Visit report: robot-arm kit supplier for schools and clubs

Their small servo arms need a hand. They want a two-finger claw whose jaws stay parallel, driven by one MG996R standard servo, which their kits already use and stock. They expect to take 20,000 a year.

What it must do:
- Pick up blocks, cans and bottles up to 45 mm across, with room to spare because pupils aim badly. It must also close on a sheet of card.
- Hold 0.3 kg without overheating the servo.
- Open or shut fully within 0.25 s at 6 V. The supply gives 15 W.
- Survive 1.47 N m at the servo shaft, the most that any servo of this type delivers.
- Last 50,000 grips in dry, dusty classrooms.

Limits:
- 140 g with servo, since the arm's wrist has to lift it.
- 125 mm from the wrist's face to the tips with the jaws shut, and 110 mm wide with them open, the servo's lead apart. Beyond that it hits the arm's own base and the kit box.

It mounts on the wrist servo's disc horn: 20 mm across, four M3 holes on a 14 mm circle. An ISO 7045 M3 pan head stands proud in the horn's middle.

A teacher must be able to change a burnt-out servo with a screwdriver and leave the rest of the mechanism together.

Price: they can pay for a factory cost of about 8 dollars, servo included. That is tight, so tooling is fine but minutes of machine time are not.

For our side: we assemble and pack in house. Within reach are moulders, die casters, milling and turning shops, laser and press shops, 3D printing bureaus, screw makers, platers, powder coaters and the usual catalogue suppliers.

**Design reasoning**

**What the grip has to deliver**

1. *Pad force.* 0.3 kg weighs 3 N. With two pads and an assumed friction of 0.3, each pad must press with 3 / (2 × 0.3) = 5 N. For lasting torque I allow 0.4 N m, a third of the 1.18 N m stall.

2. *Opening.* A 45 mm object with 5 mm to spare on each side gives 55 mm.

**Keeping the jaws parallel within 110 mm**

3. *A parallelogram on each side.* Two simple geared jaws would be cheapest. But with pads 80 mm from their pivots, a 45 mm block tilts each jaw by asin(22.5 / 80) = 16°. Friction of 0.3 holds only to 17°, so nearly all of it goes into keeping the block from squirting out, and little is left to lift it. Jaws on a slide stay parallel, but with pads 60 mm ahead of the rail and friction of 0.2, each carriage must be 2 × 0.2 × 60 = 24 mm long to avoid jamming. Two carriages with 27.5 mm of travel each need 103 mm of rail before its ends, and dust gets into it. Crank, finger, guide links and base form a parallelogram with plain pivots only.

4. *Cranks of 31 mm.* The pads meet with the cranks 1.3° outward and stand 55 mm apart at 65.5°.
   - A 40 mm crank gives 200 / 40 = 5 N a pad when shut, which leaves nothing for pivot drag. At 31 mm it is 6.5 N.
   - A 29 mm crank must swing to 76.5°. The finger's heel pivot would then lie 6.8 mm from the centreline, inside the base's 8 mm half-width over the servo.

5. *No extra reduction.* The crank sits on the servo's horn and swings 64° in 64 / 460 = 0.14 s. A 2:1 stage would double the grip but take 0.28 s.

6. *Gears couple the jaws.* The driven crank turns an idler crank one to one, 27.5 mm away. Each carries eight teeth of an 18-tooth, module 1.5 wheel. The two patterns stand half a pitch apart, so the arms swing alike. Centres 0.5 mm wide and teeth thinned by 0.1 mm give about 0.55 mm of bare backlash. Four flanks with 60 µm of powder take 0.24 mm of it.

**Loads at 1.47 N m**

7. Half the torque reaches each jaw. Wide open, the pad force is 735 / (31 × cos 65.5°) = 57 N.
   - Guide links: 57 × 47 / 20.8 = 129 N of pull in each pair. The crank pushes at the upper link's level, so that link may take nearly all of it: over 3 × 2.5 mm, 17 MPa.
   - Finger: behind the pad the pair of plates is 5 mm thick and 4.7 mm deep. 57 N at 22 mm gives about 70 MPa.
   - Teeth: 735 / 13.75 = 53 N. At the tip of a single tooth, 3.3 mm above a root 2.3 mm thick, that gives about 80 MPa.

   All are far below the yield of 6061-T6, about 275 MPa. If one jaw alone meets an obstacle and takes the whole torque, they double and still stay below it.

**Flat plates from a press**

8. *2.5 mm 6061-T6 for base, cranks, links and fingers.* These eleven plates weigh some 30 g. In steel of that thickness they would add about 57 g, and only 11 g is spare.

9. *Stamped.* At 20,000 claws this is 220,000 flat blanks a year. Laser cutting needs no dies but spends machine time on every outline, which the price can't bear. So the pieces stay flat, and dies are shared: one makes all four links, another all four finger plates, turned over for the other jaw. Pivot holes are reamed and left bare; the rest is powder coated black.

**Play at the pads**

10. *Ground shoulders, not threads.* Near shut, crank and links run only 8.9 mm apart, while the pad is 47 mm ahead of the heel. Play along them is multiplied by 47 / 8.9 = 5.3. The idler's jaw has seven fits in its chain. With 0.2 mm each, as on threads, the pad rocks 7.4 mm. Shoulders of 3.96 mm in 4 mm holes bring this to 1.5 mm. Each shoulder is longer than its stack, so the lock nut goes tight and the plates stay free.

11. *Links above and below each finger*, 9.1 mm apart, keep it from tipping. At the base, a pressed-in bush lifts the upper link to finger height and guides the screw over 4.5 mm.

12. *A stiff idler post.* A stepped screw clamps a 9 mm steel spacer to the base; the crank turns on its upper shoulder.

**Servo and wrist**

13. *The servo hangs under the base* on four 9 mm pillars. Its 10.5 mm boss enters a 10.6 mm pilot by 0.9 mm, so the boss fixes the gear centres and the ear screws only clamp. The stock disc horn carries the crank on two countersunk screws. An 8 mm bore in the crank gives access to the shaft screw.

14. *Two equal brackets, back to back,* put one screw hole each on the horn's 14 mm circle. They are 1.5 mm 5052-H32, which takes the bend. A hollow behind the bends clears the horn's centre screw.

15. *Lead.* The servo's own 300 mm lead leaves low on the idler's side and runs free to its three-way socket.

**How the pieces are made**

- Base, cranks, links, finger plates: stamped, reamed, coated.
- Brackets: pierced and bent; wrist hole and hollow cut afterwards.
- Mesh cover: stamped from the brackets' sheet, coated.
- Pillars and guide bushes: turned aluminium. Idler spacer: turned steel, zinc plated.
- Seven shoulder screws: cold headed, all 17.5 mm under the head, shoulders ground.
- Bought: servo, horn, plain screws, nuts, nylon washers, ear eyelets.

**Putting it together**

1. Press the bushes into the base and screw on the pillars, four below for the servo and two above for the mesh cover; the gears later cover the inner screw heads.
2. Bolt on the brackets.
3. Press eyelets into the servo's ears, enter its boss and screw it to the pillars.
4. Build the driven crank on the horn with its heel screw. Power the servo to its closed position, then fit horn and shaft screw.
5. Fit the idler crank with its post, in mesh and symmetrical.
6. Drop in the upper links with their greased screws and washers.
7. Turn the claw over on a nest. Add finger plates, washers, lower links and lock nuts.
8. Turn it upright, clamp the finger tips, screw on the mesh cover and store both limits and the tighter grip for moves in the controller.

On the arm, the brackets go on the horn first and the claw is bolted between them.

**Check against the brief**

- Parallel jaws: met but for play, 1.5 / 47 rad = 1.8° near shut.
- 45 mm objects with room: met, 55 mm, or 53 mm with the open limit lowered as below, which leaves 4 mm on each side. Card: met, the pads meet.
- 0.3 kg: the weakest place is near shut, where 2 × 0.3 × 6.5 = 3.9 N, or 0.39 kg before pivot drag. Friction, drag and servo heating are to be tested. The margin is small, so the controller is set to tighten the grip during moves.
- 0.25 s: 0.14 s at the servo's rated speed, which is without load. Starting, stopping and drag have the other 0.11 s; to be timed.
- 15 W at 6 V: not shown, with nothing to spare at stall, where 6 V × 2.5 A = 15 W by the catalogue. The stall current of sample servos must be measured before release.
- 1.47 N m: the plates' stresses above are low; the screws and the servo's own gears and bush are to be tested.
- 50,000 grips: to be tested, in classroom dust.
- 140 g: met, 129 g.
- 125 mm long: met, 113 mm. 110 mm wide: met, 98 mm.
- Wrist horn: met, with screw holes 14 mm apart; the hollow, 6 mm across and 2.6 mm deep, takes the 5.6 × 2.4 mm screw head.
- Servo change: met, with four ear screws and the shaft screw; the eyelets move to the new servo. It is powered to its closed position before it takes the horn, and its limits are stored again.
- 8 dollars: not costed; quotes must settle it before dies are ordered. Shared dies, flat blanks, one length of shoulder screw and the stock horn serve it.

Trade-offs I accept:
- The driven crank has no bearing but the servo's.
- The bracket is about 0.5 mm thick at the middle of its hollow.

Two more points stay open:
- Wide open, the right heel stands 0.4 mm from the base's servo arm, half of which the thickest powder takes, and only the controller stops it there. The open limit must come down: at 53 mm the gap is 2.4 mm.
- There is no brake: without power the grip relaxes and the load can fall. The buyer is to be asked whether that will do.

A trade-off I don't accept is an open mesh, which can pinch pupils' fingers. A fixed cover of the brackets' 1.5 mm sheet therefore lies over it, 2.9 mm above the teeth. Its two pillars, the same as the servo's, stand in the wedges before and behind the mesh, 0.5 mm from the teeth, and bar the way in there. The cover stops short of the driven crank's bore, so the shaft screw stays in reach. With pillars and screws it adds 6 g. Teeth beyond its edges stay bare and run past the pillars; whether a small finger can still be nipped there is to be tested.

design.py (build123d, millimetres) builds the pieces and their assembly, and ends with product, the parts list, where each made piece names the folder of its shop programs. Its other words: bodies: what moves as one, the first standing still; joins: how the copies of a body hold; joints: a tree, each at 0 in the pose drawn; stops: copies that meet at the end of a range; loops: pins that close a linkage; couples: gears, screws, belts and cables; cables: drawn only; order: each copy with the way it comes from, and how far; show: about six seconds of the product at work; stands: false if it is held, hung or bolted down; mounted: what a wall, door or bench holds; part_of: the larger machine; carries: the load of its use; yearly: how many are made in a year; spec: the ratings, loads, sizes and flows of such a product; drives: what moves each axis; tools: tool points with their payload.

FILE: design.py
"""Two-finger parallel linkage claw, driven by one MG996R servo.

X points to the jaws, Y across them toward the idler, Z up from the servo's bottom.
"""

import math

from build123d import *


# Linkage: base, crank, finger and guide link make a parallelogram on each side
GEAR_CENTRES = 27.5
GEAR_Y = GEAR_CENTRES / 2
GUIDE_X, GUIDE_Y = 19, 5.3
LINK_LENGTH = 31
CRANK_ANGLE = 9  # outward from X
OPENING = 55

# Sheet and its holes
PLATE = 2.5
M3, M3_PITCH, M3_TAP_DRILL = 3, 0.5, 2.5
PIVOT_HOLE = 4  # reamed and left bare; it runs greased on a screw's ground shoulder
CLOSE_HOLE, SCREW_HOLE = 3.3, 3.4
EDGE = 0.3  # lead-in chamfers
CORNER_R = 0.8
RIM_R = 0.3  # the blanks' edges, rolled over by die and tumbler

# Base plate
BASE_NOSE_X, BASE_END_Y = 24, 7.5
BASE_TAIL_X = -23.5  # between the brackets
BASE_LOBE_X, BASE_LOBE_Y = 4, 18.5  # under the idler
BASE_CORNER_R = 1.2
ARM_HALF, ARM_ROOT_Y, ARM_END_Y, ARM_CORNER_R = 8, -20.5, -51.5, 2.5
WINDOW_WIDTH, WINDOW_END_Y = 7.5, -45
WINDOW_START_Y = -22  # under the driven crank
SERVO_PILOT = 10.6  # for the 10.5 boss round the MG996R's shaft; reamed with the pivots, it fixes the gear centres
SPACER_HOLE, IDLER_HOLE = 5.6, 3.1  # reamed, for the spacers' spigots and the idler screw's shank
COVER_PILLAR_X = 12.7  # each way: in the wedges between the wheels, 0.5 clear of their teeth

# Cranks: eight teeth of an 18-tooth involute wheel; centres 0.5 wide and thinned teeth leave backlash under the thickest powder
MODULE, WHEEL_TEETH, SECTOR_TEETH, PRESSURE_ANGLE = 1.5, 18, 8, 20
TOOTH_STEP = 360 / WHEEL_TEETH
TOOTH_THINNING = 0.1
DRIVEN_FIRST_TOOTH = 40  # from the arm
IDLER_FIRST_TOOTH = DRIVEN_FIRST_TOOTH + TOOTH_STEP / 2
DISC_R, TIP_R = 11.9, 15.2
TOOTH_TIP_FILLET, TOOTH_ROOT_FILLET = 0.4, 0.45
CRANK_WIDTH = 7.5
CRANK_BORE = 8
CRANK_SEAT = 4.2  # shallow countersinks; the cones of the two screws centre the crank on the horn
SPARE_HOLE = 2.2

# Guide link
LINK_WAIST, LINK_EYE = 3, 7

# Finger plate, from its knuckle (the guide links' pivot), with +Y away from the other jaw
HEEL, HEEL_R = (-GUIDE_X, GEAR_Y - GUIDE_Y), 4.5
PAD_Y = -6
PAD_START, FINGER_END = 24.3, 32
PAD_MIDDLE = (PAD_START + FINGER_END) / 2
FINGER_THROAT = [(-2.6, -3.8), (2.7, -4.2), (6.2, -1.1), (19.9, -1.7)]
FINGER_BACK = [(FINGER_END, -2.2), (28.2, 2.3), (3.8, 3.7)]
TIP_SCREW = (26.8, -2.7)
NOTCHES, NOTCH_PITCH, NOTCH_WIDTH, NOTCH_DEPTH = 5, 1.4, 1.1, 0.4
PAD_CORNER_R = 0.4

# Wrist bracket
BRACKET_SHEET, BRACKET_BEND_R = 1.5, 2
BRACKET_WIDTH, BRACKET_HEIGHT = 19, 9
BRACKET_FACE_X, BRACKET_TOE_X = -31, -16
BRACKET_TOE_R, BRACKET_TOP_R = 4, 5.4
BRACKET_SCREW_X, BRACKET_SCREW_Y = -19.3, 5.9
WRIST_HOLE = 3.6  # ISO 273 coarse for M3: it takes up the coats and the scatter of both bends
HEAD_ROOM_D, HEAD_ROOM_DEPTH, HEAD_ROOM_R = 6, 2.6, 1.5  # behind the bends, for the ISO 7045 M3 head in the middle of the wrist's horn

# Mesh cover, from the brackets' sheet; it stops short of the driven crank's bore and of the bracket screws
COVER_LENGTH, COVER_WIDTH, COVER_CORNER_R = 32, 18, 3

# MG996R standard servo, from its shaft and the bottom of its case
SERVO_LENGTH, SERVO_WIDTH, SERVO_HEIGHT = 40.7, 19.7, 42.9
SERVO_NEAR_END = SERVO_WIDTH / 2
SERVO_MIDDLE = SERVO_NEAR_END - SERVO_LENGTH / 2
SERVO_CORNER_R, SERVO_EDGE_R = 1, 0.4
SERVO_SEAMS, SEAM = (4.5, 24.5), 0.2
SHOULDER_Z, SHOULDER_SLOPE = 35.5, (1.5, 4)
DECK_Z, DECK_WIDTH, DECK_END, DECK_NOSE, DECK_ROUND = 37, 17.5, -24.8, 2.7, 18.5
PANEL_Y, PANEL_LENGTH, PANEL_WIDTH, PANEL_TAB, PANEL_DEPTH = -18.5, 11, 16, 4.5, 0.2
BOSSES = ((13, 37.8), (10.5, 39))  # diameter and top of each step
EAR_Z, EAR_THICK, EAR_SPAN, EAR_WIDTH, EAR_CORNER_R = 26.6, 2.5, 53.6, 18.5, 2.5
EAR_PITCH, EAR_GAUGE, EAR_HOLE, EAR_SLOT = 48.5, 10, 4.2, 2.4
EAR_RIB, EAR_RIB_HEIGHT = 1.4, 2
GROMMET, GROMMET_MOUTH = (6, 2, 3.8), (4.2, 1.5)  # on the lower seam
CASE_SCREW, CASE_SCREW_HEAD, CASE_SCREW_INSET = 2, (3.4, 1.4), 2
SPLINE_TEETH, SPLINE_TIP, SPLINE_ROOT, SPLINE_LENGTH = 25, 5.9, 5.4, 3.5  # 25T servo spline
JOURNAL_Z, JOURNAL_PLAY, SHAFT_THREAD = 32, 0.05, 6.5

# Stock disc horn for the 25T spline, with four M3 holes on 14 mm
HORN_D, HORN_DISC, HORN_HUB_D, HORN_HUB = 20, 2.5, 9, 2
HORN_HEIGHT = HORN_DISC + HORN_HUB
HORN_CIRCLE, HORN_HOLES = 14, 4
HORN_BORE, HORN_SEAT, HORN_SOCKET = 3.2, 3.8, 3.2
SPLINE_PLAY = 0.05

# Pivots: shoulder screws, whose nuts are driven tight and leave the plates free. Near shut the linkage
# multiplies the play of each pivot by five at the pad, so no plate runs on a thread.
PIVOT_PLAY, SHANK_PLAY = 0.04, 0.05  # on the diameter
PIN_D, SHANK_D = PIVOT_HOLE - PIVOT_PLAY, IDLER_HOLE - SHANK_PLAY
PIN_EDGE = 0.1  # small, as the shoulder's end is the nut's seat
NECK_D, NECK = 2.3, 0.6  # thread relief under the shoulder
FACE_GAP = 0.15  # at each running face: room for 0.06 to 0.1 of powder on every plate, and end play
SHEET_SCATTER, SHOULDER_SCATTER = 0.1, 0.1  # each way, of a plate's thickness (EN 485-4) and of a headed shoulder's length

# Pillars, spacers, washers and eyelets
PILLAR_D, PILLAR_LENGTH = 6, 9  # to suit the stock horn; the servo's boss then stands 0.9 deep in its pilot
SPACER_D, SPACER_LENGTH = 7, 2.6  # as high as a coated finger plate
SPIGOT_D = SPACER_HOLE + 0.03  # pressed into the base
IDLER_SPACER_D, IDLER_SPACER_LENGTH = 9, 3  # clamped to the base
IDLER_SPACER_BORE = SHANK_D - 0.02  # pressed on the idler screw
WASHER_D, WASHER_BORE, WASHER = 7, 3.9, 0.5  # nylon, between the moving plates; it grips the shoulder and so is captive
EYELET_D, EYELET_BORE, EYELET_LENGTH = 4.25, 3.6, 2.4  # pressed into the servo's ear, which the screw squeezes by 0.1 only
EYELET_FLANGE_D, EYELET_FLANGE = 7, 0.6

# Screws and nuts
PAN_HEAD, PAN_CROWN_R = (5, 1.9), 1.1
FLAT_HEAD_D, FLAT_HEAD_RIM = 5.2, 0.4  # countersunk, 90 degrees; it stands proud of its shallow seat
CROSS_SPAN, CROSS_WIDTH, CROSS_DEPTH = 2.8, 0.7, 1.4  # of the shoulder screws: straight walls for the header's punch
CROSS_CONE = (1.8, 0.6)  # the funnel in the middle of the cross, at its mouth and its floor
PIVOT_SCREW, BRACKET_SCREW, JOINING_SCREW, PILLAR_SCREW, HORN_SCREW = 17.5, 10, 8, 6, 6
NUT_FLATS, NUT_HEIGHT = 5.5, 2.4
LOCK_NUT_HEIGHT, LOCK_COLLAR, LOCK_COLLAR_R = 4, 5.2, 0.6

# Lead and its JR socket, three ways at 2.54 mm
CORE_D, CORES = 1.3, 3
SOCKET, SOCKET_PITCH = (7.9, 14, 2.7), 2.54
SOCKET_MOUTH, SOCKET_ENTRY, SOCKET_ENTRY_DEPTH = 1, 1.8, 2
SOCKET_WINDOW, SOCKET_WINDOW_Y = (1.5, 4.5, 0.5), -2
SOCKET_LATCH = (0.9, 3)  # the tongue in each window, which holds a contact
SOCKET_KEY, SOCKET_KEY_LENGTH = 0.6, 9
SOCKET_AT, SOCKET_TURN, SOCKET_LEAN = (86.5, -3), -10, 76
LEAD_LOOP = [  # the slack of the 300 mm lead: x, y, z, heading and twist of the ribbon
    (3, 34, 4, 95, 0), (0, 66, 2, 90, 30), (7, 84, 2, 52, 55), (16, 95, 2, 58, 65),
    (44, 124, 2, 0, 90),
    (85, 88, 2, -40, 115), (98, 64, 2, -88, 120), (95, 34, 3, -98, 115), (91, 16, 4, -106, 108),
]

ON_FLOOR = (Align.CENTER, Align.CENTER, Align.MIN)
HANGING = (Align.CENTER, Align.CENTER, Align.MAX)


def polar(radius, degrees):
    return radius * math.cos(math.radians(degrees)), radius * math.sin(math.radians(degrees))


def up(at, z, turn=0):
    return Location((*at, z), (0, 0, turn))


def down(at, z, turn=0):
    """Turned over about X."""
    return up(at, z, turn) * Rot(180, 0, 0)


# Levels
SERVO_Z = CASE_SCREW_HEAD[1]
PILLAR_Z = SERVO_Z + EAR_Z + EAR_THICK
BASE_Z = PILLAR_Z + PILLAR_LENGTH
BASE_TOP = BASE_Z + PLATE
COVER_Z = BASE_TOP + PILLAR_LENGTH  # over the cranks and every screw head near them
FINGER_TOP = BASE_Z + 2 * PLATE
UPPER_LINK_Z = FINGER_TOP + WASHER + 2 * FACE_GAP
LOWER_LINK_Z = BASE_Z - WASHER - 2 * FACE_GAP - PLATE
HORN_Z = SERVO_Z + SERVO_HEIGHT - HORN_SOCKET
CRANK_Z = HORN_Z + HORN_HEIGHT
CRANK_TOP = CRANK_Z + PLATE
HEEL_FLOAT = CRANK_Z - UPPER_LINK_Z  # 0.3 each way: the cranks' level comes from servo and horn, the fingers' from their links
WRIST_HOLE_Z = (HORN_CIRCLE - PLATE) / 2  # the two flanges take the 14 mm screw circle of a wrist servo's horn

# Shoulders: each spans its plates, washers and gaps at their thickest, so that a tight nut never clamps them
LINK_STACK = UPPER_LINK_Z + PLATE - LOWER_LINK_Z + 2 * FACE_GAP
LINK_SHOULDER = LINK_STACK + 4 * SHEET_SCATTER + SHOULDER_SCATTER  # four plates at the knuckle; two pitches stand out of the nut
HEEL_SHOULDER = CRANK_TOP - BASE_Z + FACE_GAP + HEEL_FLOAT
IDLER_SHOULDER = WASHER + PLATE + 2 * FACE_GAP + SHEET_SCATTER + SHOULDER_SCATTER
IDLER_SHANK = IDLER_SPACER_LENGTH + PLATE - M3_PITCH  # fitted, through the spacer and into the base; the nut stops a pitch short of it
LINK_HEAD_Z, HEEL_HEAD_Z = UPPER_LINK_Z + PLATE + FACE_GAP, CRANK_TOP + FACE_GAP
IDLER_HEAD_Z = BASE_TOP + IDLER_SPACER_LENGTH + IDLER_SHOULDER
LINK_STEPS, HEEL_STEPS = [(PIN_D, LINK_SHOULDER)], [(PIN_D, HEEL_SHOULDER)]  # diameter, and where it ends under the head
IDLER_STEPS = [(PIN_D, IDLER_SHOULDER), (SHANK_D, IDLER_SHOULDER + IDLER_SHANK)]

# Places
RIGHT, LEFT = -1, 1  # the driven side and the idler's
SIDES = (RIGHT, LEFT)
REACH, SPREAD = polar(LINK_LENGTH, CRANK_ANGLE)
GEAR_AT = {s: (0, s * GEAR_Y) for s in SIDES}
GUIDE_AT = {s: (GUIDE_X, s * GUIDE_Y) for s in SIDES}
HEEL_AT = {s: (REACH, s * (GEAR_Y + SPREAD)) for s in SIDES}
KNUCKLE_AT = {s: (GUIDE_X + REACH, s * (GUIDE_Y + SPREAD)) for s in SIDES}
TIP_AT = {s: (x + TIP_SCREW[0], y + s * TIP_SCREW[1]) for s, (x, y) in KNUCKLE_AT.items()}
PAD_AT = {s: (x + PAD_MIDDLE, y + s * PAD_Y, BASE_TOP) for s, (x, y) in KNUCKLE_AT.items()}
BASE_BORES = {**{at: SPACER_HOLE for at in GUIDE_AT.values()}, GEAR_AT[LEFT]: IDLER_HOLE, GEAR_AT[RIGHT]: SERVO_PILOT}
LINK_PIVOTS = [*GUIDE_AT.values(), *KNUCKLE_AT.values()]
BRACKET_SCREWS = [(BRACKET_SCREW_X, s * BRACKET_SCREW_Y) for s in SIDES]
CORNERS = [(i, j) for j in (-1, 1) for i in (-1, 1)]
EAR_HOLES = [(i * EAR_GAUGE / 2, SERVO_MIDDLE + j * EAR_PITCH / 2) for i, j in CORNERS]
CASE_SCREWS = [(i * (SERVO_WIDTH / 2 - CASE_SCREW_INSET), SERVO_MIDDLE + j * (SERVO_LENGTH / 2 - CASE_SCREW_INSET)) for i, j in CORNERS]
PILLARS = [(x, y - GEAR_Y) for x, y in EAR_HOLES]
COVER_PILLARS = [(s * COVER_PILLAR_X, 0) for s in SIDES]
HORN_TAPS = [polar(HORN_CIRCLE / 2, 360 * k / HORN_HOLES) for k in range(HORN_HOLES)]
CRANK_SCREWS = [(s * HORN_CIRCLE / 2, 0) for s in SIDES]
SOCKET_Z = polar(SOCKET[0] / 2, SOCKET_LEAN)[1] + polar(SOCKET[2] / 2, SOCKET_LEAN)[0]
SOCKET_PLACE = up(SOCKET_AT, SOCKET_Z, SOCKET_TURN) * Rot(0, SOCKET_LEAN, 0)


def crank_angle(gap):
    """The angle of the cranks at which the pads stand gap apart."""
    return math.degrees(math.asin((gap / 2 - PAD_Y - GUIDE_Y) / LINK_LENGTH))


def tangent_point(centre, radius, point, side):
    """Where a line from point touches the circle, to the left (1) or right (-1) as seen from its centre."""
    dx, dy = point[0] - centre[0], point[1] - centre[1]
    x, y = polar(radius, math.degrees(math.atan2(dy, dx) + side * math.acos(radius / math.hypot(dx, dy))))
    return centre[0] + x, centre[1] + y


def at_radius(vertices, radius):
    return [v for v in vertices if abs(math.hypot(v.X, v.Y) - radius) < 0.01]


def at_points(vertices, points):
    return [v for v in vertices if any(math.dist((v.X, v.Y), p) < 0.01 for p in points)]


def mouths(part, places):
    """The rims of the holes at these places, lower and upper."""
    circles = part.edges().filter_by(GeomType.CIRCLE).filter_by(lambda e: e.is_closed)
    return circles.filter_by(lambda e: any(math.dist((e.arc_center.X, e.arc_center.Y), at) < 0.01 for at in places)).group_by(Axis.Z)


def rims(part):
    """The edges round both faces of a flat piece."""
    levels = part.edges().group_by(Axis.Z)
    return [*levels[0], *levels[-1]]


def head_top(seat):
    """How far a countersunk head stands above a seat of that diameter."""
    return (FLAT_HEAD_D - seat) / 2 + FLAT_HEAD_RIM


def cross_points():
    """The outline of the shoulder screws' cross recess."""
    half, tip = CROSS_WIDTH / 2, CROSS_SPAN / 2
    arm = [(tip, -half), (tip, half), (half, half)]
    return [(c * x - s * y, s * x + c * y) for c, s in ((1, 0), (0, 1), (-1, 0), (0, -1)) for x, y in arm]


def spline_points(play=0):
    """The corners of the 25T serration."""
    return [polar(((SPLINE_ROOT if k % 2 else SPLINE_TIP) + play) / 2, 180 * k / SPLINE_TEETH) for k in range(2 * SPLINE_TEETH)]


def make_base_plate():
    arm_end = [(-ARM_HALF, ARM_END_Y), (ARM_HALF, ARM_END_Y)]
    body = [(ARM_HALF, ARM_ROOT_Y), (BASE_NOSE_X, -BASE_END_Y), (BASE_NOSE_X, BASE_END_Y), (BASE_LOBE_X, BASE_LOBE_Y),
            (-BASE_LOBE_X, BASE_LOBE_Y), (BASE_TAIL_X, BASE_END_Y), (BASE_TAIL_X, -BASE_END_Y), (-ARM_HALF, ARM_ROOT_Y)]
    with BuildPart() as plate:
        with BuildSketch() as outline:
            Polygon(*arm_end, *body, align=None)
            fillet(at_points(outline.vertices(), arm_end), ARM_CORNER_R)
            fillet(at_points(outline.vertices(), body), BASE_CORNER_R)
            with Locations((0, (WINDOW_START_Y + WINDOW_END_Y) / 2)):
                RectangleRounded(WINDOW_WIDTH, WINDOW_START_Y - WINDOW_END_Y, CORNER_R, mode=Mode.SUBTRACT)
        extrude(amount=PLATE)
        fillet(rims(plate), RIM_R)
        with Locations(*PILLARS, *COVER_PILLARS, *BRACKET_SCREWS):
            Hole(SCREW_HOLE / 2)
        for at, diameter in BASE_BORES.items():
            with Locations(at):
                Hole(diameter / 2)
        chamfer([*mouths(plate, [*GUIDE_AT.values(), GEAR_AT[LEFT]])[-1], *mouths(plate, [GEAR_AT[RIGHT]])[0]], EDGE)
    return plate.part


def tooth():
    """One involute tooth on +X, with radial flanks under the base circle and a rounded tip."""
    pressure = math.radians(PRESSURE_ANGLE)
    base_r = MODULE * WHEEL_TEETH / 2 * math.cos(pressure)
    base_half = TOOTH_STEP / 4 + math.degrees(math.tan(pressure) - pressure - TOOTH_THINNING / base_r / 2)
    rolls = [math.sqrt((TIP_R / base_r) ** 2 - 1) * k / 6 for k in (0, 2, 3, 4, 5, 6)]
    flank = [polar(base_r * math.hypot(1, t), base_half - math.degrees(t - math.atan(t))) for t in rolls]
    foot = polar(DISC_R - MODULE, base_half)
    with BuildSketch() as profile:
        with BuildLine():
            Polyline((foot[0], 0), foot, flank[0])
            Spline(*flank, tangents=[polar(1, base_half), polar(1, base_half - math.degrees(rolls[-1]))])
            Line(flank[-1], (flank[-1][0], 0))
            mirror(about=Plane.XZ)
        make_face()
        fillet(at_radius(profile.vertices(), TIP_R), TOOTH_TIP_FILLET)
    return profile.sketch


def crank_outline(first_tooth):
    """Disc, arm along +X, and the toothed sector, which runs anticlockwise from first_tooth."""
    one_tooth = tooth()
    with BuildSketch() as outline:
        Circle(DISC_R)
        with Locations((LINK_LENGTH / 2, 0)):
            SlotCenterToCenter(LINK_LENGTH, CRANK_WIDTH)
        with PolarLocations(0, SECTOR_TEETH, first_tooth, SECTOR_TEETH * TOOTH_STEP):
            add(one_tooth)
        fillet(at_radius(outline.vertices(), DISC_R), TOOTH_ROOT_FILLET)
    return outline.sketch


def make_driven_crank():
    """It lies flat on the horn, which drives it by two screws; its bore lets a driver reach the shaft screw."""
    outline = crank_outline(DRIVEN_FIRST_TOOTH)
    with BuildPart() as crank:
        extrude(outline, amount=PLATE)
        fillet(rims(crank), RIM_R)
        Hole(CRANK_BORE / 2)
        with Locations((0, 0, PLATE)), Locations(*CRANK_SCREWS):
            CounterSinkHole(CLOSE_HOLE / 2, CRANK_SEAT / 2, counter_sink_angle=90)
        with Locations((LINK_LENGTH, 0)):
            Hole(PIVOT_HOLE / 2)
        chamfer(mouths(crank, [(LINK_LENGTH, 0)])[-1], EDGE)
    return crank.part


def make_idler_crank():
    """Its teeth stand half a pitch on, so that both arms swing alike."""
    outline = crank_outline(-IDLER_FIRST_TOOTH - (SECTOR_TEETH - 1) * TOOTH_STEP)
    pivots = [(0, 0), (LINK_LENGTH, 0)]
    with BuildPart() as crank:
        extrude(outline, amount=PLATE)
        fillet(rims(crank), RIM_R)
        with Locations(*CRANK_SCREWS):
            Hole(SPARE_HOLE / 2)
        with Locations(*pivots):
            Hole(PIVOT_HOLE / 2)
        chamfer(mouths(crank, pivots)[-1], EDGE)
    return crank.part


def make_guide_link():
    eyes = [(0, 0), (LINK_LENGTH, 0)]
    with BuildPart() as link:
        with BuildSketch() as outline:
            Rectangle(LINK_LENGTH, LINK_WAIST, align=(Align.MIN, Align.CENTER))
            with Locations(*eyes):
                Circle(LINK_EYE / 2)
            fillet([v for v in outline.vertices() if abs(abs(v.Y) - LINK_WAIST / 2) < 0.01], CORNER_R)
        extrude(amount=PLATE)
        fillet(rims(link), RIM_R)
        with Locations(*eyes):
            Hole(PIVOT_HOLE / 2)
        chamfer(mouths(link, eyes)[-1], EDGE)
    return link.part


def make_finger_plate():
    """Two make a finger; they are turned over for the right jaw."""
    pad, pivots = [(PAD_START, PAD_Y), (FINGER_END, PAD_Y)], [(0, 0), HEEL]
    corners = [*FINGER_THROAT, *pad, *FINGER_BACK]
    heel_in = tangent_point(HEEL, HEEL_R, corners[0], -1)
    heel_out = tangent_point(HEEL, HEEL_R, corners[-1], 1)
    with BuildPart() as finger:
        with BuildSketch() as outline:
            with BuildLine():
                Polyline(heel_in, *corners, heel_out)
                ThreePointArc(heel_out, (HEEL[0] - HEEL_R, HEEL[1]), heel_in)
            make_face()
            fillet(at_points(outline.vertices(), FINGER_THROAT + FINGER_BACK), CORNER_R)
            fillet(at_points(outline.vertices(), pad), PAD_CORNER_R)
            with Locations((PAD_MIDDLE, PAD_Y)), GridLocations(NOTCH_PITCH, 0, NOTCHES, 1):
                Polygon((-NOTCH_WIDTH, -NOTCH_DEPTH), (NOTCH_WIDTH, -NOTCH_DEPTH), (0, NOTCH_DEPTH), align=None, mode=Mode.SUBTRACT)
        extrude(amount=PLATE)
        fillet(rims(finger), RIM_R)
        with Locations(TIP_SCREW):
            Hole(CLOSE_HOLE / 2)
        with Locations(*pivots):
            Hole(PIVOT_HOLE / 2)
        lower, upper = mouths(finger, pivots)
        chamfer([*lower, *upper], EDGE)
    return finger.part


def make_wrist_bracket():
    """Its foot lies on z = 0; X and Y are the claw's."""
    inner_x = BRACKET_FACE_X + BRACKET_SHEET
    wrist = Axis((BRACKET_FACE_X, 0, -PLATE / 2), (1, 0, 0))
    with BuildPart() as bracket:
        with BuildSketch(Plane.XZ) as profile:
            Polygon((BRACKET_FACE_X, 0), (BRACKET_TOE_X, 0), (BRACKET_TOE_X, BRACKET_SHEET), (inner_x, BRACKET_SHEET),
                    (inner_x, BRACKET_HEIGHT), (BRACKET_FACE_X, BRACKET_HEIGHT), align=None)
            fillet(at_points(profile.vertices(), [(inner_x, BRACKET_SHEET)]), BRACKET_BEND_R)
            fillet(at_points(profile.vertices(), [(BRACKET_FACE_X, 0)]), BRACKET_BEND_R + BRACKET_SHEET)
        extrude(amount=BRACKET_WIDTH / 2, both=True)
        fillet(bracket.edges().filter_by(Axis.Z).group_by(Axis.X)[-1], BRACKET_TOE_R)
        fillet(bracket.edges().filter_by(Axis.X).group_by(Axis.Z)[-1], BRACKET_TOP_R)
        with Locations(*BRACKET_SCREWS):
            Hole(SCREW_HOLE / 2)
        with Locations(Plane.YZ.offset(inner_x)), Locations((0, WRIST_HOLE_Z)):
            Hole(WRIST_HOLE / 2, BRACKET_SHEET)
        with BuildSketch(Plane.XY.offset(wrist.position.Z)) as room:
            with Locations((BRACKET_FACE_X, 0)):
                Rectangle(HEAD_ROOM_DEPTH, HEAD_ROOM_D / 2, align=Align.MIN)
            fillet(at_points(room.vertices(), [(BRACKET_FACE_X + HEAD_ROOM_DEPTH, HEAD_ROOM_D / 2)]), HEAD_ROOM_R)
        revolve(axis=wrist, mode=Mode.SUBTRACT)
    return bracket.part


def make_mesh_cover():
    """It keeps fingers out of the meshing teeth."""
    with BuildPart() as cover:
        with BuildSketch():
            RectangleRounded(COVER_LENGTH, COVER_WIDTH, COVER_CORNER_R)
        extrude(amount=BRACKET_SHEET)
        fillet(rims(cover), RIM_R)
        with Locations(*COVER_PILLARS):
            Hole(SCREW_HOLE / 2)
    return cover.part


def make_pillar():
    """Tapped M3 right through."""
    with BuildPart() as pillar:
        Cylinder(PILLAR_D / 2, PILLAR_LENGTH, align=ON_FLOOR)
        Hole(M3 / 2)
        chamfer(pillar.edges().filter_by(GeomType.CIRCLE), EDGE)
    return pillar.part


def make_spacer():
    """A flanged bush that carries a guide pivot over its whole height; the flange bears on z = 0."""
    with BuildPart() as spacer:
        Cylinder(SPACER_D / 2, SPACER_LENGTH, align=ON_FLOOR)
        Cylinder(SPIGOT_D / 2, PLATE, align=HANGING)
        Hole(PIVOT_HOLE / 2)
        chamfer(rims(spacer), EDGE)
    return spacer.part


def make_idler_spacer():
    """The idler screw's shoulder bears on its top, so that mouth is only broken."""
    with BuildPart() as spacer:
        Cylinder(IDLER_SPACER_D / 2, IDLER_SPACER_LENGTH, align=ON_FLOOR)
        chamfer(rims(spacer), EDGE)
        Hole(IDLER_SPACER_BORE / 2)
        chamfer(spacer.edges().filter_by(GeomType.CIRCLE).group_by(SortBy.RADIUS)[0], PIN_EDGE)
    return spacer.part


def make_horn():
    """Hub down; the end of the servo's shaft bears on the floor of the spline socket."""
    with BuildPart() as horn:
        Cylinder(HORN_HUB_D / 2, HORN_HUB, align=ON_FLOOR)
        with Locations((0, 0, HORN_HUB)):
            Cylinder(HORN_D / 2, HORN_DISC, align=ON_FLOOR)
        circles = horn.edges().filter_by(GeomType.CIRCLE)
        chamfer([*circles.group_by(SortBy.RADIUS)[-1], circles.sort_by(Axis.Z)[0]], EDGE)
        with Locations((0, 0, HORN_HEIGHT)):
            CounterSinkHole(HORN_BORE / 2, HORN_SEAT / 2, counter_sink_angle=90)
            with Locations(*HORN_TAPS):
                Hole(M3 / 2)
        with BuildSketch():
            Polygon(*spline_points(SPLINE_PLAY), align=None)
        extrude(amount=HORN_SOCKET, mode=Mode.SUBTRACT)
        Cone(SPLINE_TIP / 2 + EDGE, SPLINE_TIP / 2 - EDGE, 2 * EDGE, align=ON_FLOOR, mode=Mode.SUBTRACT)
    return horn.part


def shoulder_screw(steps):
    """A pan head screw, with its bearing face on z = 0, whose plain steps end in a relief and an M3 thread."""
    radius, height = PAN_HEAD[0] / 2, PAN_HEAD[1]
    lead, end = M3 / 8, steps[-1][1]
    plain, start = [], 0
    for diameter, depth in steps:
        plain += [(diameter / 2, -start), (diameter / 2, PIN_EDGE - depth), (diameter / 2 - PIN_EDGE, -depth)]
        start = depth
    with BuildPart() as screw:
        with BuildSketch(Plane.XZ) as profile:
            Polygon((0, height - CROSS_DEPTH), (CROSS_CONE[1] / 2, height - CROSS_DEPTH), (CROSS_CONE[0] / 2, height), (radius, height), (radius, 0),
                    *plain, (NECK_D / 2, -end), (NECK_D / 2, -end - NECK), (M3 / 2, -end - NECK),
                    (M3 / 2, lead - PIVOT_SCREW), (M3 / 2 - lead, -PIVOT_SCREW), (0, -PIVOT_SCREW), align=None)
            fillet(at_points(profile.vertices(), [(radius, height)]), PAN_CROWN_R)
            fillet(at_points(profile.vertices(), [plain[0]]), EDGE - PIN_EDGE)
        revolve(axis=Axis.Z)
        with BuildSketch(Plane.XY.offset(height)):
            Polygon(*cross_points(), align=None)
        extrude(amount=-CROSS_DEPTH, mode=Mode.SUBTRACT)
    return screw.part


def cross_screw(length, head=None, diameter=M3):
    """A cross-recessed machine screw: with a pan head that bears on z = 0, or without one countersunk, its top on z = 0."""
    if head:
        radius, top, height = head[0] / 2, head[1], head[1]
        under, crown = [(diameter / 2, 0), (radius, 0)], PAN_CROWN_R * height / PAN_HEAD[1]
    else:
        radius, top, height = FLAT_HEAD_D / 2, 0, head_top(diameter)
        under, crown = [(diameter / 2, -height), (radius, -FLAT_HEAD_RIM)], FLAT_HEAD_RIM / 2
    lead, depth = diameter / 8, 0.8 * height
    mouth, floor = (d / 2 * diameter / M3 for d in CROSS_CONE)
    with BuildPart() as screw:
        with BuildSketch(Plane.XZ) as profile:
            Polygon((0, -length), (diameter / 2 - lead, -length), (diameter / 2, lead - length), *under, (radius, top),
                    (mouth, top), (floor, top - depth), (0, top - depth), align=None)
            fillet(at_points(profile.vertices(), [(radius, top)]), crown)
        revolve(axis=Axis.Z)
        for plane in (Plane.XZ, Plane.YZ):
            with BuildSketch(plane), Locations((0, top)):
                Trapezoid(diameter, depth, 55, rotation=180, align=(Align.CENTER, Align.MIN))
            extrude(amount=diameter / 8, both=True, mode=Mode.SUBTRACT)
    return screw.part


def make_servo_case():
    # Bottom cover, middle case, gear cover, their four screws and the lead's grommet are one solid
    ear_top, far_end = EAR_Z + EAR_THICK, SERVO_NEAR_END - SERVO_LENGTH
    case_screw = cross_screw(SERVO_SEAMS[0], CASE_SCREW_HEAD, diameter=CASE_SCREW)
    with BuildPart() as case:
        with BuildSketch(), Locations((0, SERVO_MIDDLE)):
            RectangleRounded(SERVO_WIDTH, SERVO_LENGTH, SERVO_CORNER_R)
        extrude(amount=SHOULDER_Z)
        fillet(case.edges().group_by(Axis.Z)[-1], SERVO_EDGE_R)
        with BuildSketch(Plane.YZ):
            Polygon((far_end, SHOULDER_Z - SHOULDER_SLOPE[1]), (far_end + SHOULDER_SLOPE[0], SHOULDER_Z), (far_end, SHOULDER_Z), align=None)
        extrude(amount=SERVO_WIDTH, both=True, mode=Mode.SUBTRACT)
        for z in SERVO_SEAMS:
            with BuildSketch(Plane.XY.offset(z)), Locations((0, SERVO_MIDDLE)):
                Rectangle(SERVO_WIDTH + 2 * SEAM, SERVO_LENGTH + 2 * SEAM)
                RectangleRounded(SERVO_WIDTH - 2 * SEAM, SERVO_LENGTH - 2 * SEAM, SERVO_CORNER_R - SEAM, mode=Mode.SUBTRACT)
            extrude(amount=SEAM, mode=Mode.SUBTRACT)
        with Locations(*[down(at, 0) for at in CASE_SCREWS]):
            add(case_screw)
        # Deck over the gears, its shallow panel, and the steps round the shaft
        with BuildSketch(Plane.XY.offset(SHOULDER_Z)):
            with BuildLine():
                sides = [(DECK_WIDTH / 2, DECK_END), (DECK_WIDTH / 2, 0), (-DECK_WIDTH / 2, 0), (-DECK_WIDTH / 2, DECK_END)]
                Polyline(*sides)
                ThreePointArc(sides[-1], (0, DECK_END - DECK_NOSE), sides[0])
            make_face()
            Circle(DECK_ROUND / 2)
        extrude(amount=DECK_Z - SHOULDER_Z)
        with BuildSketch(Plane.XY.offset(DECK_Z)):
            with Locations((0, PANEL_Y)):
                Rectangle(PANEL_WIDTH, PANEL_LENGTH)
            with Locations((0, PANEL_Y + PANEL_LENGTH / 2)):
                Circle(PANEL_TAB / 2)
        extrude(amount=-PANEL_DEPTH, mode=Mode.SUBTRACT)
        for diameter, top in BOSSES:
            with Locations((0, 0, DECK_Z)):
                Cylinder(diameter / 2, top - DECK_Z, align=ON_FLOOR)
        with Locations((0, 0, JOURNAL_Z)):
            Cylinder((SPLINE_TIP + JOURNAL_PLAY) / 2, SERVO_HEIGHT, align=ON_FLOOR, mode=Mode.SUBTRACT)
        # Ears with open holes and a rib each
        with BuildSketch(Plane.XY.offset(EAR_Z)):
            with Locations((0, SERVO_MIDDLE)):
                RectangleRounded(EAR_WIDTH, EAR_SPAN, EAR_CORNER_R)
            with Locations(*EAR_HOLES):
                Circle(EAR_HOLE / 2, mode=Mode.SUBTRACT)
            with Locations((0, SERVO_MIDDLE)), GridLocations(EAR_GAUGE, EAR_SPAN, 2, 2):
                Rectangle(EAR_SLOT, EAR_SPAN - EAR_PITCH, mode=Mode.SUBTRACT)
        extrude(amount=EAR_THICK)
        with BuildSketch(Plane.YZ):
            Polygon((SERVO_MIDDLE - EAR_SPAN / 2, ear_top), (SERVO_MIDDLE + EAR_SPAN / 2, ear_top),
                    (SERVO_NEAR_END, ear_top + EAR_RIB_HEIGHT), (far_end, ear_top + EAR_RIB_HEIGHT), align=None)
        extrude(amount=EAR_RIB / 2, both=True)
        # Grommet
        with BuildSketch(Plane.XZ.offset(SEAM - SERVO_NEAR_END)), Locations((0, SERVO_SEAMS[0])):
            RectangleRounded(GROMMET[0], GROMMET[2], CORNER_R)
            SlotOverall(*GROMMET_MOUTH, mode=Mode.SUBTRACT)
        extrude(amount=-GROMMET[1])
    return case.part


def make_servo_output():
    """The output shaft with its 25T spline, tapped M3."""
    with BuildPart() as shaft:
        with Locations((0, 0, JOURNAL_Z)):
            Cylinder(SPLINE_TIP / 2, SERVO_HEIGHT - SPLINE_LENGTH - JOURNAL_Z, align=ON_FLOOR)
        with BuildSketch(Plane.XY.offset(SERVO_HEIGHT)):
            Polygon(*spline_points(), align=None)
        extrude(amount=-SPLINE_LENGTH)
        with BuildSketch(Plane.XZ), Locations((SPLINE_TIP / 2 + EDGE, SERVO_HEIGHT)):
            RegularPolygon(2 * EDGE, 4)
        revolve(axis=Axis.Z, mode=Mode.SUBTRACT)
        with Locations((0, 0, SERVO_HEIGHT)):
            CounterSinkHole(M3 / 2, M3 / 2 + EDGE, SHAFT_THREAD, counter_sink_angle=90)
    return shaft.part


def make_socket():
    """Its mouths look to -Y; two bevelled edges key it."""
    width, length, thick = SOCKET
    front = Plane.XZ.offset(length / 2)
    with BuildPart() as socket:
        Box(width, length, thick)
        with BuildSketch(front), Locations((0, -thick / 2)), GridLocations(width, 0, 2, 1):
            RegularPolygon(SOCKET_KEY, 4)
        extrude(amount=-SOCKET_KEY_LENGTH, mode=Mode.SUBTRACT)
        with BuildSketch(front), GridLocations(SOCKET_PITCH, 0, CORES, 1):
            Rectangle(SOCKET_MOUTH, SOCKET_MOUTH)
        extrude(amount=-length / 2, mode=Mode.SUBTRACT)
        with BuildSketch(front.offset(-length)), GridLocations(SOCKET_PITCH, 0, CORES, 1):
            Rectangle(SOCKET_ENTRY, SOCKET_ENTRY)
        extrude(amount=SOCKET_ENTRY_DEPTH, mode=Mode.SUBTRACT)
        with Locations((0, SOCKET_WINDOW_Y, thick / 2)), GridLocations(SOCKET_PITCH, 0, CORES, 1):
            Box(*SOCKET_WINDOW, align=HANGING, mode=Mode.SUBTRACT)
            with Locations((0, (SOCKET_WINDOW[1] - SOCKET_LATCH[1]) / 2)):
                Box(*SOCKET_LATCH, SOCKET_WINDOW[2], align=HANGING)
    return socket.part


def make_pivot_screw():
    """At each end of a pair of guide links."""
    return shoulder_screw(LINK_STEPS)


def make_heel_screw():
    """Between a crank and its finger."""
    return shoulder_screw(HEEL_STEPS)


def make_idler_screw():
    """Its shoulder clamps the spacer to the base, and the two stand as one post."""
    return shoulder_screw(IDLER_STEPS)


def make_bracket_screw():
    return cross_screw(BRACKET_SCREW, PAN_HEAD)


def make_joining_screw():
    return cross_screw(JOINING_SCREW, PAN_HEAD)


def make_pillar_screw():
    return cross_screw(PILLAR_SCREW, PAN_HEAD)


def make_horn_screw():
    return cross_screw(HORN_SCREW)


def make_nut():
    with BuildPart() as nut:
        Cylinder(NUT_FLATS / math.sqrt(3), NUT_HEIGHT, align=ON_FLOOR)
        chamfer(nut.edges().filter_by(GeomType.CIRCLE), EDGE)
        with BuildSketch():
            RegularPolygon(NUT_FLATS / 2, 6, major_radius=False)
        extrude(amount=NUT_HEIGHT, mode=Mode.INTERSECT)
        Hole(M3 / 2)
    return nut.part


def make_lock_nut():
    hexagon = make_nut()
    with BuildPart() as nut:
        add(hexagon)
        with Locations((0, 0, NUT_HEIGHT)):
            Cylinder(LOCK_COLLAR / 2, LOCK_NUT_HEIGHT - NUT_HEIGHT, align=ON_FLOOR)
        fillet(nut.edges().sort_by(Axis.Z)[-1], LOCK_COLLAR_R)
        Hole(M3 / 2)
    return nut.part


def make_washer():
    with BuildPart() as washer:
        Cylinder(WASHER_D / 2, WASHER, align=ON_FLOOR)
        Hole(WASHER_BORE / 2)
    return washer.part


def make_eyelet():
    """Its flange bears on z = 0."""
    with BuildPart() as eyelet:
        Cylinder(EYELET_D / 2, EYELET_LENGTH, align=ON_FLOOR)
        Cylinder(EYELET_FLANGE_D / 2, EYELET_FLANGE, align=HANGING)
        Hole(EYELET_BORE / 2)
    return eyelet.part

if __name__ == "__main__":
    finger, link, bracket = make_finger_plate(), make_guide_link(), make_wrist_bracket()
    pillar, spacer, washer, eyelet = make_pillar(), make_spacer(), make_washer(), make_eyelet()
    pivot_screw, heel_screw, bracket_screw, joining_screw = make_pivot_screw(), make_heel_screw(), make_bracket_screw(), make_joining_screw()
    pillar_screw, horn_screw, nut, lock_nut = make_pillar_screw(), make_horn_screw(), make_nut(), make_lock_nut()
    drive = up(GEAR_AT[RIGHT], 0, -CRANK_ANGLE)
    assembly = Compound(children=[
        Pos(0, 0, BASE_Z) * make_base_plate(),  # Base plate-1
        up((0, 0), BASE_TOP) * bracket,  # Wrist bracket-1
        down((0, 0), BASE_Z) * bracket,  # Wrist bracket-2
        *[up(at, PILLAR_Z) * pillar for at in PILLARS],  # Pillar
        *[up(at, BASE_TOP) * pillar for at in COVER_PILLARS],  # Pillar
        Pos(0, 0, COVER_Z) * make_mesh_cover(),  # Mesh cover-1
        up(GEAR_AT[RIGHT], SERVO_Z) * make_servo_case(),  # Servo case-1
        drive * Pos(0, 0, SERVO_Z) * make_servo_output(),  # Servo output-1
        SOCKET_PLACE * make_socket(),  # Socket-1
        drive * Pos(0, 0, HORN_Z) * make_horn(),  # Horn-1
        drive * Pos(0, 0, CRANK_Z) * make_driven_crank(),  # Driven crank-1
        up(GEAR_AT[LEFT], CRANK_Z, CRANK_ANGLE) * make_idler_crank(),  # Idler crank-1
        *[up(GUIDE_AT[s], z, s * CRANK_ANGLE) * link for z in (UPPER_LINK_Z, LOWER_LINK_Z) for s in SIDES],  # Guide link
        *[down(KNUCKLE_AT[RIGHT], z) * finger for z in (BASE_TOP, FINGER_TOP)],  # Finger plate
        *[up(KNUCKLE_AT[LEFT], z) * finger for z in (BASE_Z, BASE_TOP)],  # Finger plate
        *[up(at, BASE_TOP) * spacer for at in GUIDE_AT.values()],  # Spacer
        up(GEAR_AT[LEFT], BASE_TOP) * make_idler_spacer(),  # Idler spacer-1
        *[up(at, FINGER_TOP + FACE_GAP) * washer for at in LINK_PIVOTS],  # Thrust washer
        *[down(at, CRANK_Z - FACE_GAP) * washer for at in HEEL_AT.values()],  # Thrust washer
        up(GEAR_AT[LEFT], BASE_TOP + IDLER_SPACER_LENGTH) * washer,  # Thrust washer-7
        *[down(at, BASE_Z - FACE_GAP) * washer for at in LINK_PIVOTS],  # Thrust washer
        *[up(at, LINK_HEAD_Z) * pivot_screw for at in LINK_PIVOTS],  # Pivot screw
        *[up(at, HEEL_HEAD_Z) * heel_screw for at in HEEL_AT.values()],  # Heel screw
        up(GEAR_AT[LEFT], IDLER_HEAD_Z) * make_idler_screw(),  # Idler screw-1
        *[down(at, LINK_HEAD_Z - LINK_SHOULDER) * lock_nut for at in LINK_PIVOTS],  # Lock nut
        *[down(at, HEEL_HEAD_Z - HEEL_SHOULDER) * lock_nut for at in HEEL_AT.values()],  # Lock nut
        down(GEAR_AT[LEFT], BASE_Z) * lock_nut,  # Lock nut-7
        *[up(at, FINGER_TOP) * joining_screw for at in TIP_AT.values()],  # Joining screw
        *[up(at, BASE_TOP + BRACKET_SHEET) * bracket_screw for at in BRACKET_SCREWS],  # Bracket screw
        *[down(at, BASE_Z) * nut for at in TIP_AT.values()],  # Nut
        *[down(at, BASE_Z - BRACKET_SHEET) * nut for at in BRACKET_SCREWS],  # Nut
        *[up(at, BASE_TOP) * pillar_screw for at in PILLARS],  # Pillar screw
        *[down(at, BASE_Z) * pillar_screw for at in COVER_PILLARS],  # Pillar screw
        *[up(at, COVER_Z + BRACKET_SHEET) * pillar_screw for at in COVER_PILLARS],  # Pillar screw
        *[up(at, SERVO_Z + EAR_Z) * eyelet for at in PILLARS],  # Eyelet
        *[down(at, SERVO_Z + EAR_Z - EYELET_FLANGE) * joining_screw for at in PILLARS],  # Joining screw
        drive * Pos(0, 0, CRANK_Z + head_top(HORN_SEAT)) * horn_screw,  # Horn screw-1
        *[drive * up(at, CRANK_TOP + head_top(CRANK_SEAT)) * horn_screw for at in CRANK_SCREWS],  # Horn screw
    ])


def lead_core(place):
    """The way of one core (1 brown, 0 red, -1 orange) from the servo's grommet to its contact in the socket."""
    grommet = (0, SERVO_NEAR_END - GEAR_Y, SERVO_Z + SERVO_SEAMS[0], 90, 0)
    way = []
    for x, y, z, heading, twist in [grommet, *LEAD_LOOP]:
        aside, rise = polar(place * CORE_D, twist)
        dx, dy = polar(aside, heading + 90)
        way.append(["frame", [x + dx, y + dy, z + rise], [*polar(1, heading), 0]])
    contact = (SOCKET_PLACE * Pos(-place * SOCKET_PITCH, SOCKET[1] / 2 - SOCKET_ENTRY_DEPTH, 0)).position
    return [*way, ["frame", list(contact), [*polar(1, SOCKET_TURN - 90), 0]]]


def copies(name, *numbers):
    return [f"{name}-{n}" for n in numbers]


def thread(male, start, end, at=(0, 0)):
    return {"male": male, "d": M3, "pitch": M3_PITCH, "from": [*at, start], "to": [*at, end]}


def bought_screw(head, length, start=0):
    return {"bought": f"cross recessed {head} screw M3x{length}, with locking patch", "material": "steel", "finish": "nickel",
            "threads": [thread(True, -start, -length)]}


def headed(folder, steps):
    return {"folder": folder, "material": "bolt steel 23MnB4", "finish": "nickel", "threads": [thread(True, -steps[-1][1] - NECK, -PIVOT_SCREW)]}


def stamped(folder, alloy="6061-T6"):
    return {"folder": folder, "material": f"aluminium {alloy}", "finish": "#1c1d21 paint"}


def hinge(name, on, moves, at, z, way):
    return {"name": name, "type": "hinge", "on": on, "moves": moves, "at": [*at, z], "axis": [0, 0, way], "range": [SHUT, OPEN]}


def put(way, *names):
    return {"put": list(names), "from": way, "travel": 60}


def finger_body(n):
    """The right (1) or left (2) finger, with the fasteners that ride on it."""
    knuckle, heel = n + 2, n + 4
    return [*copies("Finger plate", 2 * n - 1, 2 * n), f"Joining screw-{n}", f"Nut-{n}", f"Pivot screw-{knuckle}", f"Heel screw-{n}",
            *copies("Lock nut", knuckle, heel), *copies("Thrust washer", knuckle, heel, n + 9)]


def link_steps(n):
    """An upper link with both its screws, which their washers keep in."""
    return [{"put": [f"Guide link-{n}"]}, put(ABOVE, *copies("Pivot screw", n, n + 2)), put(BELOW, *copies("Thrust washer", n, n + 2))]


def finger_steps(n):
    """The plates drop on heel and knuckle, whose shoulders line them up; then the lower link, and the nuts."""
    return [put(BELOW, f"Finger plate-{2 * n}"), put(BELOW, f"Finger plate-{2 * n - 1}"), put(BELOW, f"Lock nut-{n + 4}"),
            put(BELOW, f"Thrust washer-{n + 9}"), put(BELOW, f"Guide link-{n + 2}"), put(BELOW, *copies("Lock nut", n, n + 2))]


SERVO = "MG996R standard servo, 4.8 to 7.2 V, 2.5 A at stall"
SERVO_PARTS = ["Servo case-1", "Servo output-1"]
STALL_TORQUE = 1.18  # N m at 6 V
LASTING_TORQUE = 0.4  # N m; an estimate, a third of stall
HIGHEST_TORQUE = 1.47
HIGHEST_GRIP = round(1000 * HIGHEST_TORQUE / 2 / polar(LINK_LENGTH, crank_angle(OPENING))[0])  # N a pad, wide open; 19 at 6 V, shut
PAYLOAD = 0.3  # kg; an estimate: at a friction of 0.3 the pads hold 0.35 at the lasting torque, and 1 at stall for the seconds of a move
SHUT, HOLDING, OPEN = (round(crank_angle(gap) - CRANK_ANGLE, 2) for gap in (0, OPENING / 2, OPENING))
JAW = {RIGHT: "Finger plate-2", LEFT: "Finger plate-4"}
LINKS = [(f"{level} {side}", side, s, z + PLATE / 2) for level, z in (("upper", UPPER_LINK_Z), ("lower", LOWER_LINK_Z))
         for side, s in (("right", RIGHT), ("left", LEFT))]
WASHER_SEATS = [*copies("Pivot screw", 1, 2, 3, 4), *copies("Heel screw", 1, 2), "Idler screw-1", *copies("Pivot screw", 1, 2, 3, 4)]
ABOVE, BELOW = [0, 0, 1], [0, 0, -1]

product = {
    "name": "Servo-driven parallel linkage claw",
    "yearly": 20000,
    "pieces": {
        "Base plate": stamped("base_plate"),
        "Driven crank": stamped("driven_crank"),
        "Idler crank": stamped("idler_crank"),
        "Guide link": stamped("guide_link"),
        "Finger plate": stamped("finger_plate"),
        "Wrist bracket": stamped("wrist_bracket", "5052-H32"),  # the alloy that bends
        "Mesh cover": stamped("mesh_cover", "5052-H32"),
        "Pillar": {"folder": "pillar", "material": "aluminium 6061-T6", "finish": "aluminium", "threads": [thread(False, 0, PILLAR_LENGTH)]},
        "Spacer": {"folder": "spacer", "material": "aluminium 6061-T6", "finish": "aluminium"},
        "Idler spacer": {"folder": "idler_spacer", "material": "free-cutting steel 11SMnPb30", "finish": "zinc steel"},
        "Pivot screw": headed("pivot_screw", LINK_STEPS),
        "Heel screw": headed("heel_screw", HEEL_STEPS),
        "Idler screw": headed("idler_screw", IDLER_STEPS),
        "Horn": {"bought": f"25T aluminium servo disc horn, {HORN_D} mm, four M3 on {HORN_CIRCLE} mm", "material": "aluminium 6061-T6",
                 "finish": "#1a1a1c anodised", "threads": [thread(False, HORN_HUB, HORN_HEIGHT, at) for at in HORN_TAPS]},
        # The case's grams hold the motor, gears, board and lead
        "Servo case": {"bought": SERVO, "material": "ABS", "finish": "#202124 plastic", "grams": 52.2},
        "Servo output": {"bought": SERVO, "material": "brass", "finish": "brass", "grams": 2.1,
                         "threads": [thread(False, SERVO_HEIGHT, SERVO_HEIGHT - SHAFT_THREAD)]},
        "Socket": {"bought": "JR servo socket, 3 ways at 2.54 mm, 3 A", "material": "PA6", "finish": "#35363b plastic", "grams": 0.7},
        "Bracket screw": bought_screw("small pan head", BRACKET_SCREW),
        "Joining screw": bought_screw("small pan head", JOINING_SCREW),  # 1 and 2 in the finger tips, 3 to 6 in the servo's ears
        "Pillar screw": bought_screw("small pan head", PILLAR_SCREW),
        "Horn screw": bought_screw("countersunk", HORN_SCREW, head_top(M3)),  # 1 in the servo's shaft, 2 and 3 in the crank
        "Lock nut": {"bought": "ISO10511 M3", "finish": "zinc steel"},
        "Nut": {"bought": "ISO4032 M3", "finish": "nickel"},
        "Thrust washer": {"bought": f"nylon retaining washer {WASHER_BORE} x {WASHER_D} x {WASHER}", "material": "PA6", "finish": "black plastic"},
        "Eyelet": {"bought": f"flanged servo mounting eyelet {EYELET_D} x {EYELET_LENGTH}, for M3", "material": "brass", "finish": "nickel"},
    },
    # Pivot and heel screws, with their nuts and washers, are free to turn; each is listed with the base or finger that it rides on
    "bodies": {
        "frame": ["Base plate-1"],
        "driven crank": ["Driven crank-1", "Horn-1", "Servo output-1", *copies("Horn screw", 1, 2, 3)],
        "idler crank": ["Idler crank-1"],
        "right finger": finger_body(1),
        "left finger": finger_body(2),
        **{f"{name} link": [f"Guide link-{n}"] for n, (name, *_) in enumerate(LINKS, 1)},
    },
    "joins": [
        *[[spacer, "Base plate-1", "press"] for spacer in copies("Spacer", 1, 2)],
        ["Idler spacer-1", "Idler screw-1", "press"],
        *[[f"Thrust washer-{n}", screw, "press"] for n, screw in enumerate(WASHER_SEATS, 1)],
        *[[eyelet, "Servo case-1", "press"] for eyelet in copies("Eyelet", 1, 2, 3, 4)],
    ],
    "joints": [
        hinge("grip", "frame", "driven crank", GEAR_AT[RIGHT], CRANK_Z, RIGHT),
        hinge("idler", "frame", "idler crank", GEAR_AT[LEFT], CRANK_Z, LEFT),
        hinge("right heel", "driven crank", "right finger", HEEL_AT[RIGHT], FINGER_TOP, -RIGHT),
        hinge("left heel", "idler crank", "left finger", HEEL_AT[LEFT], FINGER_TOP, -LEFT),
        *[hinge(f"{name} guide", "frame", f"{name} link", GUIDE_AT[s], z, s) for name, _, s, z in LINKS],
    ],
    "loops": [{"between": [f"{name} link", f"{side} finger"], "at": [*KNUCKLE_AT[s], z], "axis": ABOVE} for name, side, s, z in LINKS],
    "couples": [{"follows": "idler", "drive": "grip", "ratio": 1, "between": ["Idler crank-1", "Driven crank-1"]}],  # under the mesh cover
    "stops": [{"joint": "grip", "at": SHUT, "between": [*JAW.values()]}],  # the open end is set in the controller
    "drives": [{"joint": "grip", "by": SERVO_PARTS, "rated": LASTING_TORQUE, "peak": STALL_TORQUE, "speed": 460, "brake": False}],
    "tools": [{"on": JAW[RIGHT], "at": PAD_AT[RIGHT], "payload_kg": PAYLOAD}],
    "carries": [{"on": [*JAW.values()], "newtons": 10 * PAYLOAD}],
    # One rail: 6 V (4.8 to 7.2), 2.5 A at stall, from the user's supply through the socket; red is plus, brown is ground.
    # Orange brings the 50 Hz position pulse. Motor, H-bridge and potentiometer are wired to the board inside the servo.
    # The claw has no brake, fuse, switch or stop button: the supply limits the current, and cutting it stops the claw.
    # A grip is held just past contact and tightened only during moves, as a lasting stall overheats the servo. On the thinnest parts the pivots' play
    # takes about 2 degrees of crank after the pads meet; nothing else touches for 4.5.
    "cables": [{"d": CORE_D, "finish": f"{colour} plastic", "through": lead_core(place)}
               for place, colour in ((1, "#4a2620"), (0, "#c4261c"), (-1, "#f08a1c"))],
    "order": [
        # Frame: the gears will cover the inner pillar screws. On an arm the brackets go on the wrist's horn first,
        # and the claw comes on and off between them by the two bracket screws.
        {"put": ["Base plate-1"]},
        put(ABOVE, *copies("Spacer", 1, 2)),
        *[step for n in (1, 2, 3, 4) for step in (put(BELOW, f"Pillar-{n}"), put(ABOVE, f"Pillar screw-{n}"))],
        *[step for n in (5, 6) for step in (put(ABOVE, f"Pillar-{n}"), put(BELOW, f"Pillar screw-{n}"))],  # for the mesh cover
        put(ABOVE, "Wrist bracket-1"),
        put(ABOVE, *copies("Bracket screw", 1, 2)),
        put(BELOW, "Wrist bracket-2"),
        put(BELOW, *copies("Nut", 3, 4)),
        # Servo: its boss enters the pilot, and the ear screws only clamp it. They and the shaft screw free it, with the linkage left whole.
        {"group": "servo", "steps": [
            {"put": SERVO_PARTS},
            put(BELOW, *copies("Eyelet", 1, 2)),
            {"put": copies("Eyelet", 3, 4), "path": [[0, 0, -2 * EYELET_LENGTH], [0, 60, 0]]},  # from the side, over the grommet
        ]},
        put(BELOW, "@servo"),
        put(BELOW, "Socket-1"),
        put(BELOW, *copies("Joining screw", 3, 4, 5, 6)),
        # Cranks and upper links are built aside with their greased screws, and have no loose piece when they come.
        # The servo is powered to its closed position before it takes the horn.
        {"group": "driven crank", "steps": [
            {"put": ["Horn-1"]},
            put(ABOVE, "Driven crank-1"),
            put(ABOVE, *copies("Horn screw", 2, 3), "Heel screw-1"),
            put(BELOW, "Thrust washer-5"),
        ]},
        put(ABOVE, "@driven crank"),
        put(ABOVE, "Horn screw-1"),
        {"group": "idler crank", "steps": [
            {"put": ["Idler crank-1"]},
            put(ABOVE, "Idler screw-1", "Heel screw-2"),
            put(BELOW, *copies("Thrust washer", 6, 7)),
            put(BELOW, "Idler spacer-1"),
        ]},
        put(ABOVE, "@idler crank"),
        put(BELOW, "Lock nut-7"),
        {"group": "right link", "steps": link_steps(1)},
        put(ABOVE, "@right link"),
        put(BELOW, "Thrust washer-8"),
        {"group": "left link", "steps": link_steps(2)},
        put(ABOVE, "@left link"),
        put(BELOW, "Thrust washer-9"),
        # The claw is turned over onto a nest whose bits hold the heads, so that each piece drops on an upright shoulder and stays.
        # The lock nuts are driven to 0.4 N m above their own drag.
        *finger_steps(1),
        *finger_steps(2),
        # Upright again, the finger plates are clamped as their pivots hold them
        put(ABOVE, *copies("Joining screw", 1, 2)),
        put(BELOW, *copies("Nut", 1, 2)),
        put(ABOVE, "Mesh cover-1"),
        put(ABOVE, *copies("Pillar screw", 7, 8)),
    ],
    "show": [
        {"move": {"grip": OPEN}, "seconds": 1.5},
        {"move": {"grip": HOLDING}, "seconds": 1},
        {"move": {"grip": HOLDING}, "seconds": 0.5},
        {"move": {"grip": OPEN}, "seconds": 1},
        {"move": {"grip": SHUT}, "seconds": 1.5},
        {"move": {"grip": 0}, "seconds": 0.5},
    ],
    "stands": False,
    "mounted": copies("Wrist bracket", 1, 2),
    "part_of": "hobby robot arm",
    "spec": {
        "grams": 129,
        "volts": 6,
        "watts": 15,
        "loads": [{"joint": "grip", "newton_metres": HIGHEST_TORQUE},
                  *[{"on": JAW[s], "newtons": HIGHEST_GRIP, "way": [0, s, 0], "at": PAD_AT[s]} for s in SIDES]],
    },
}
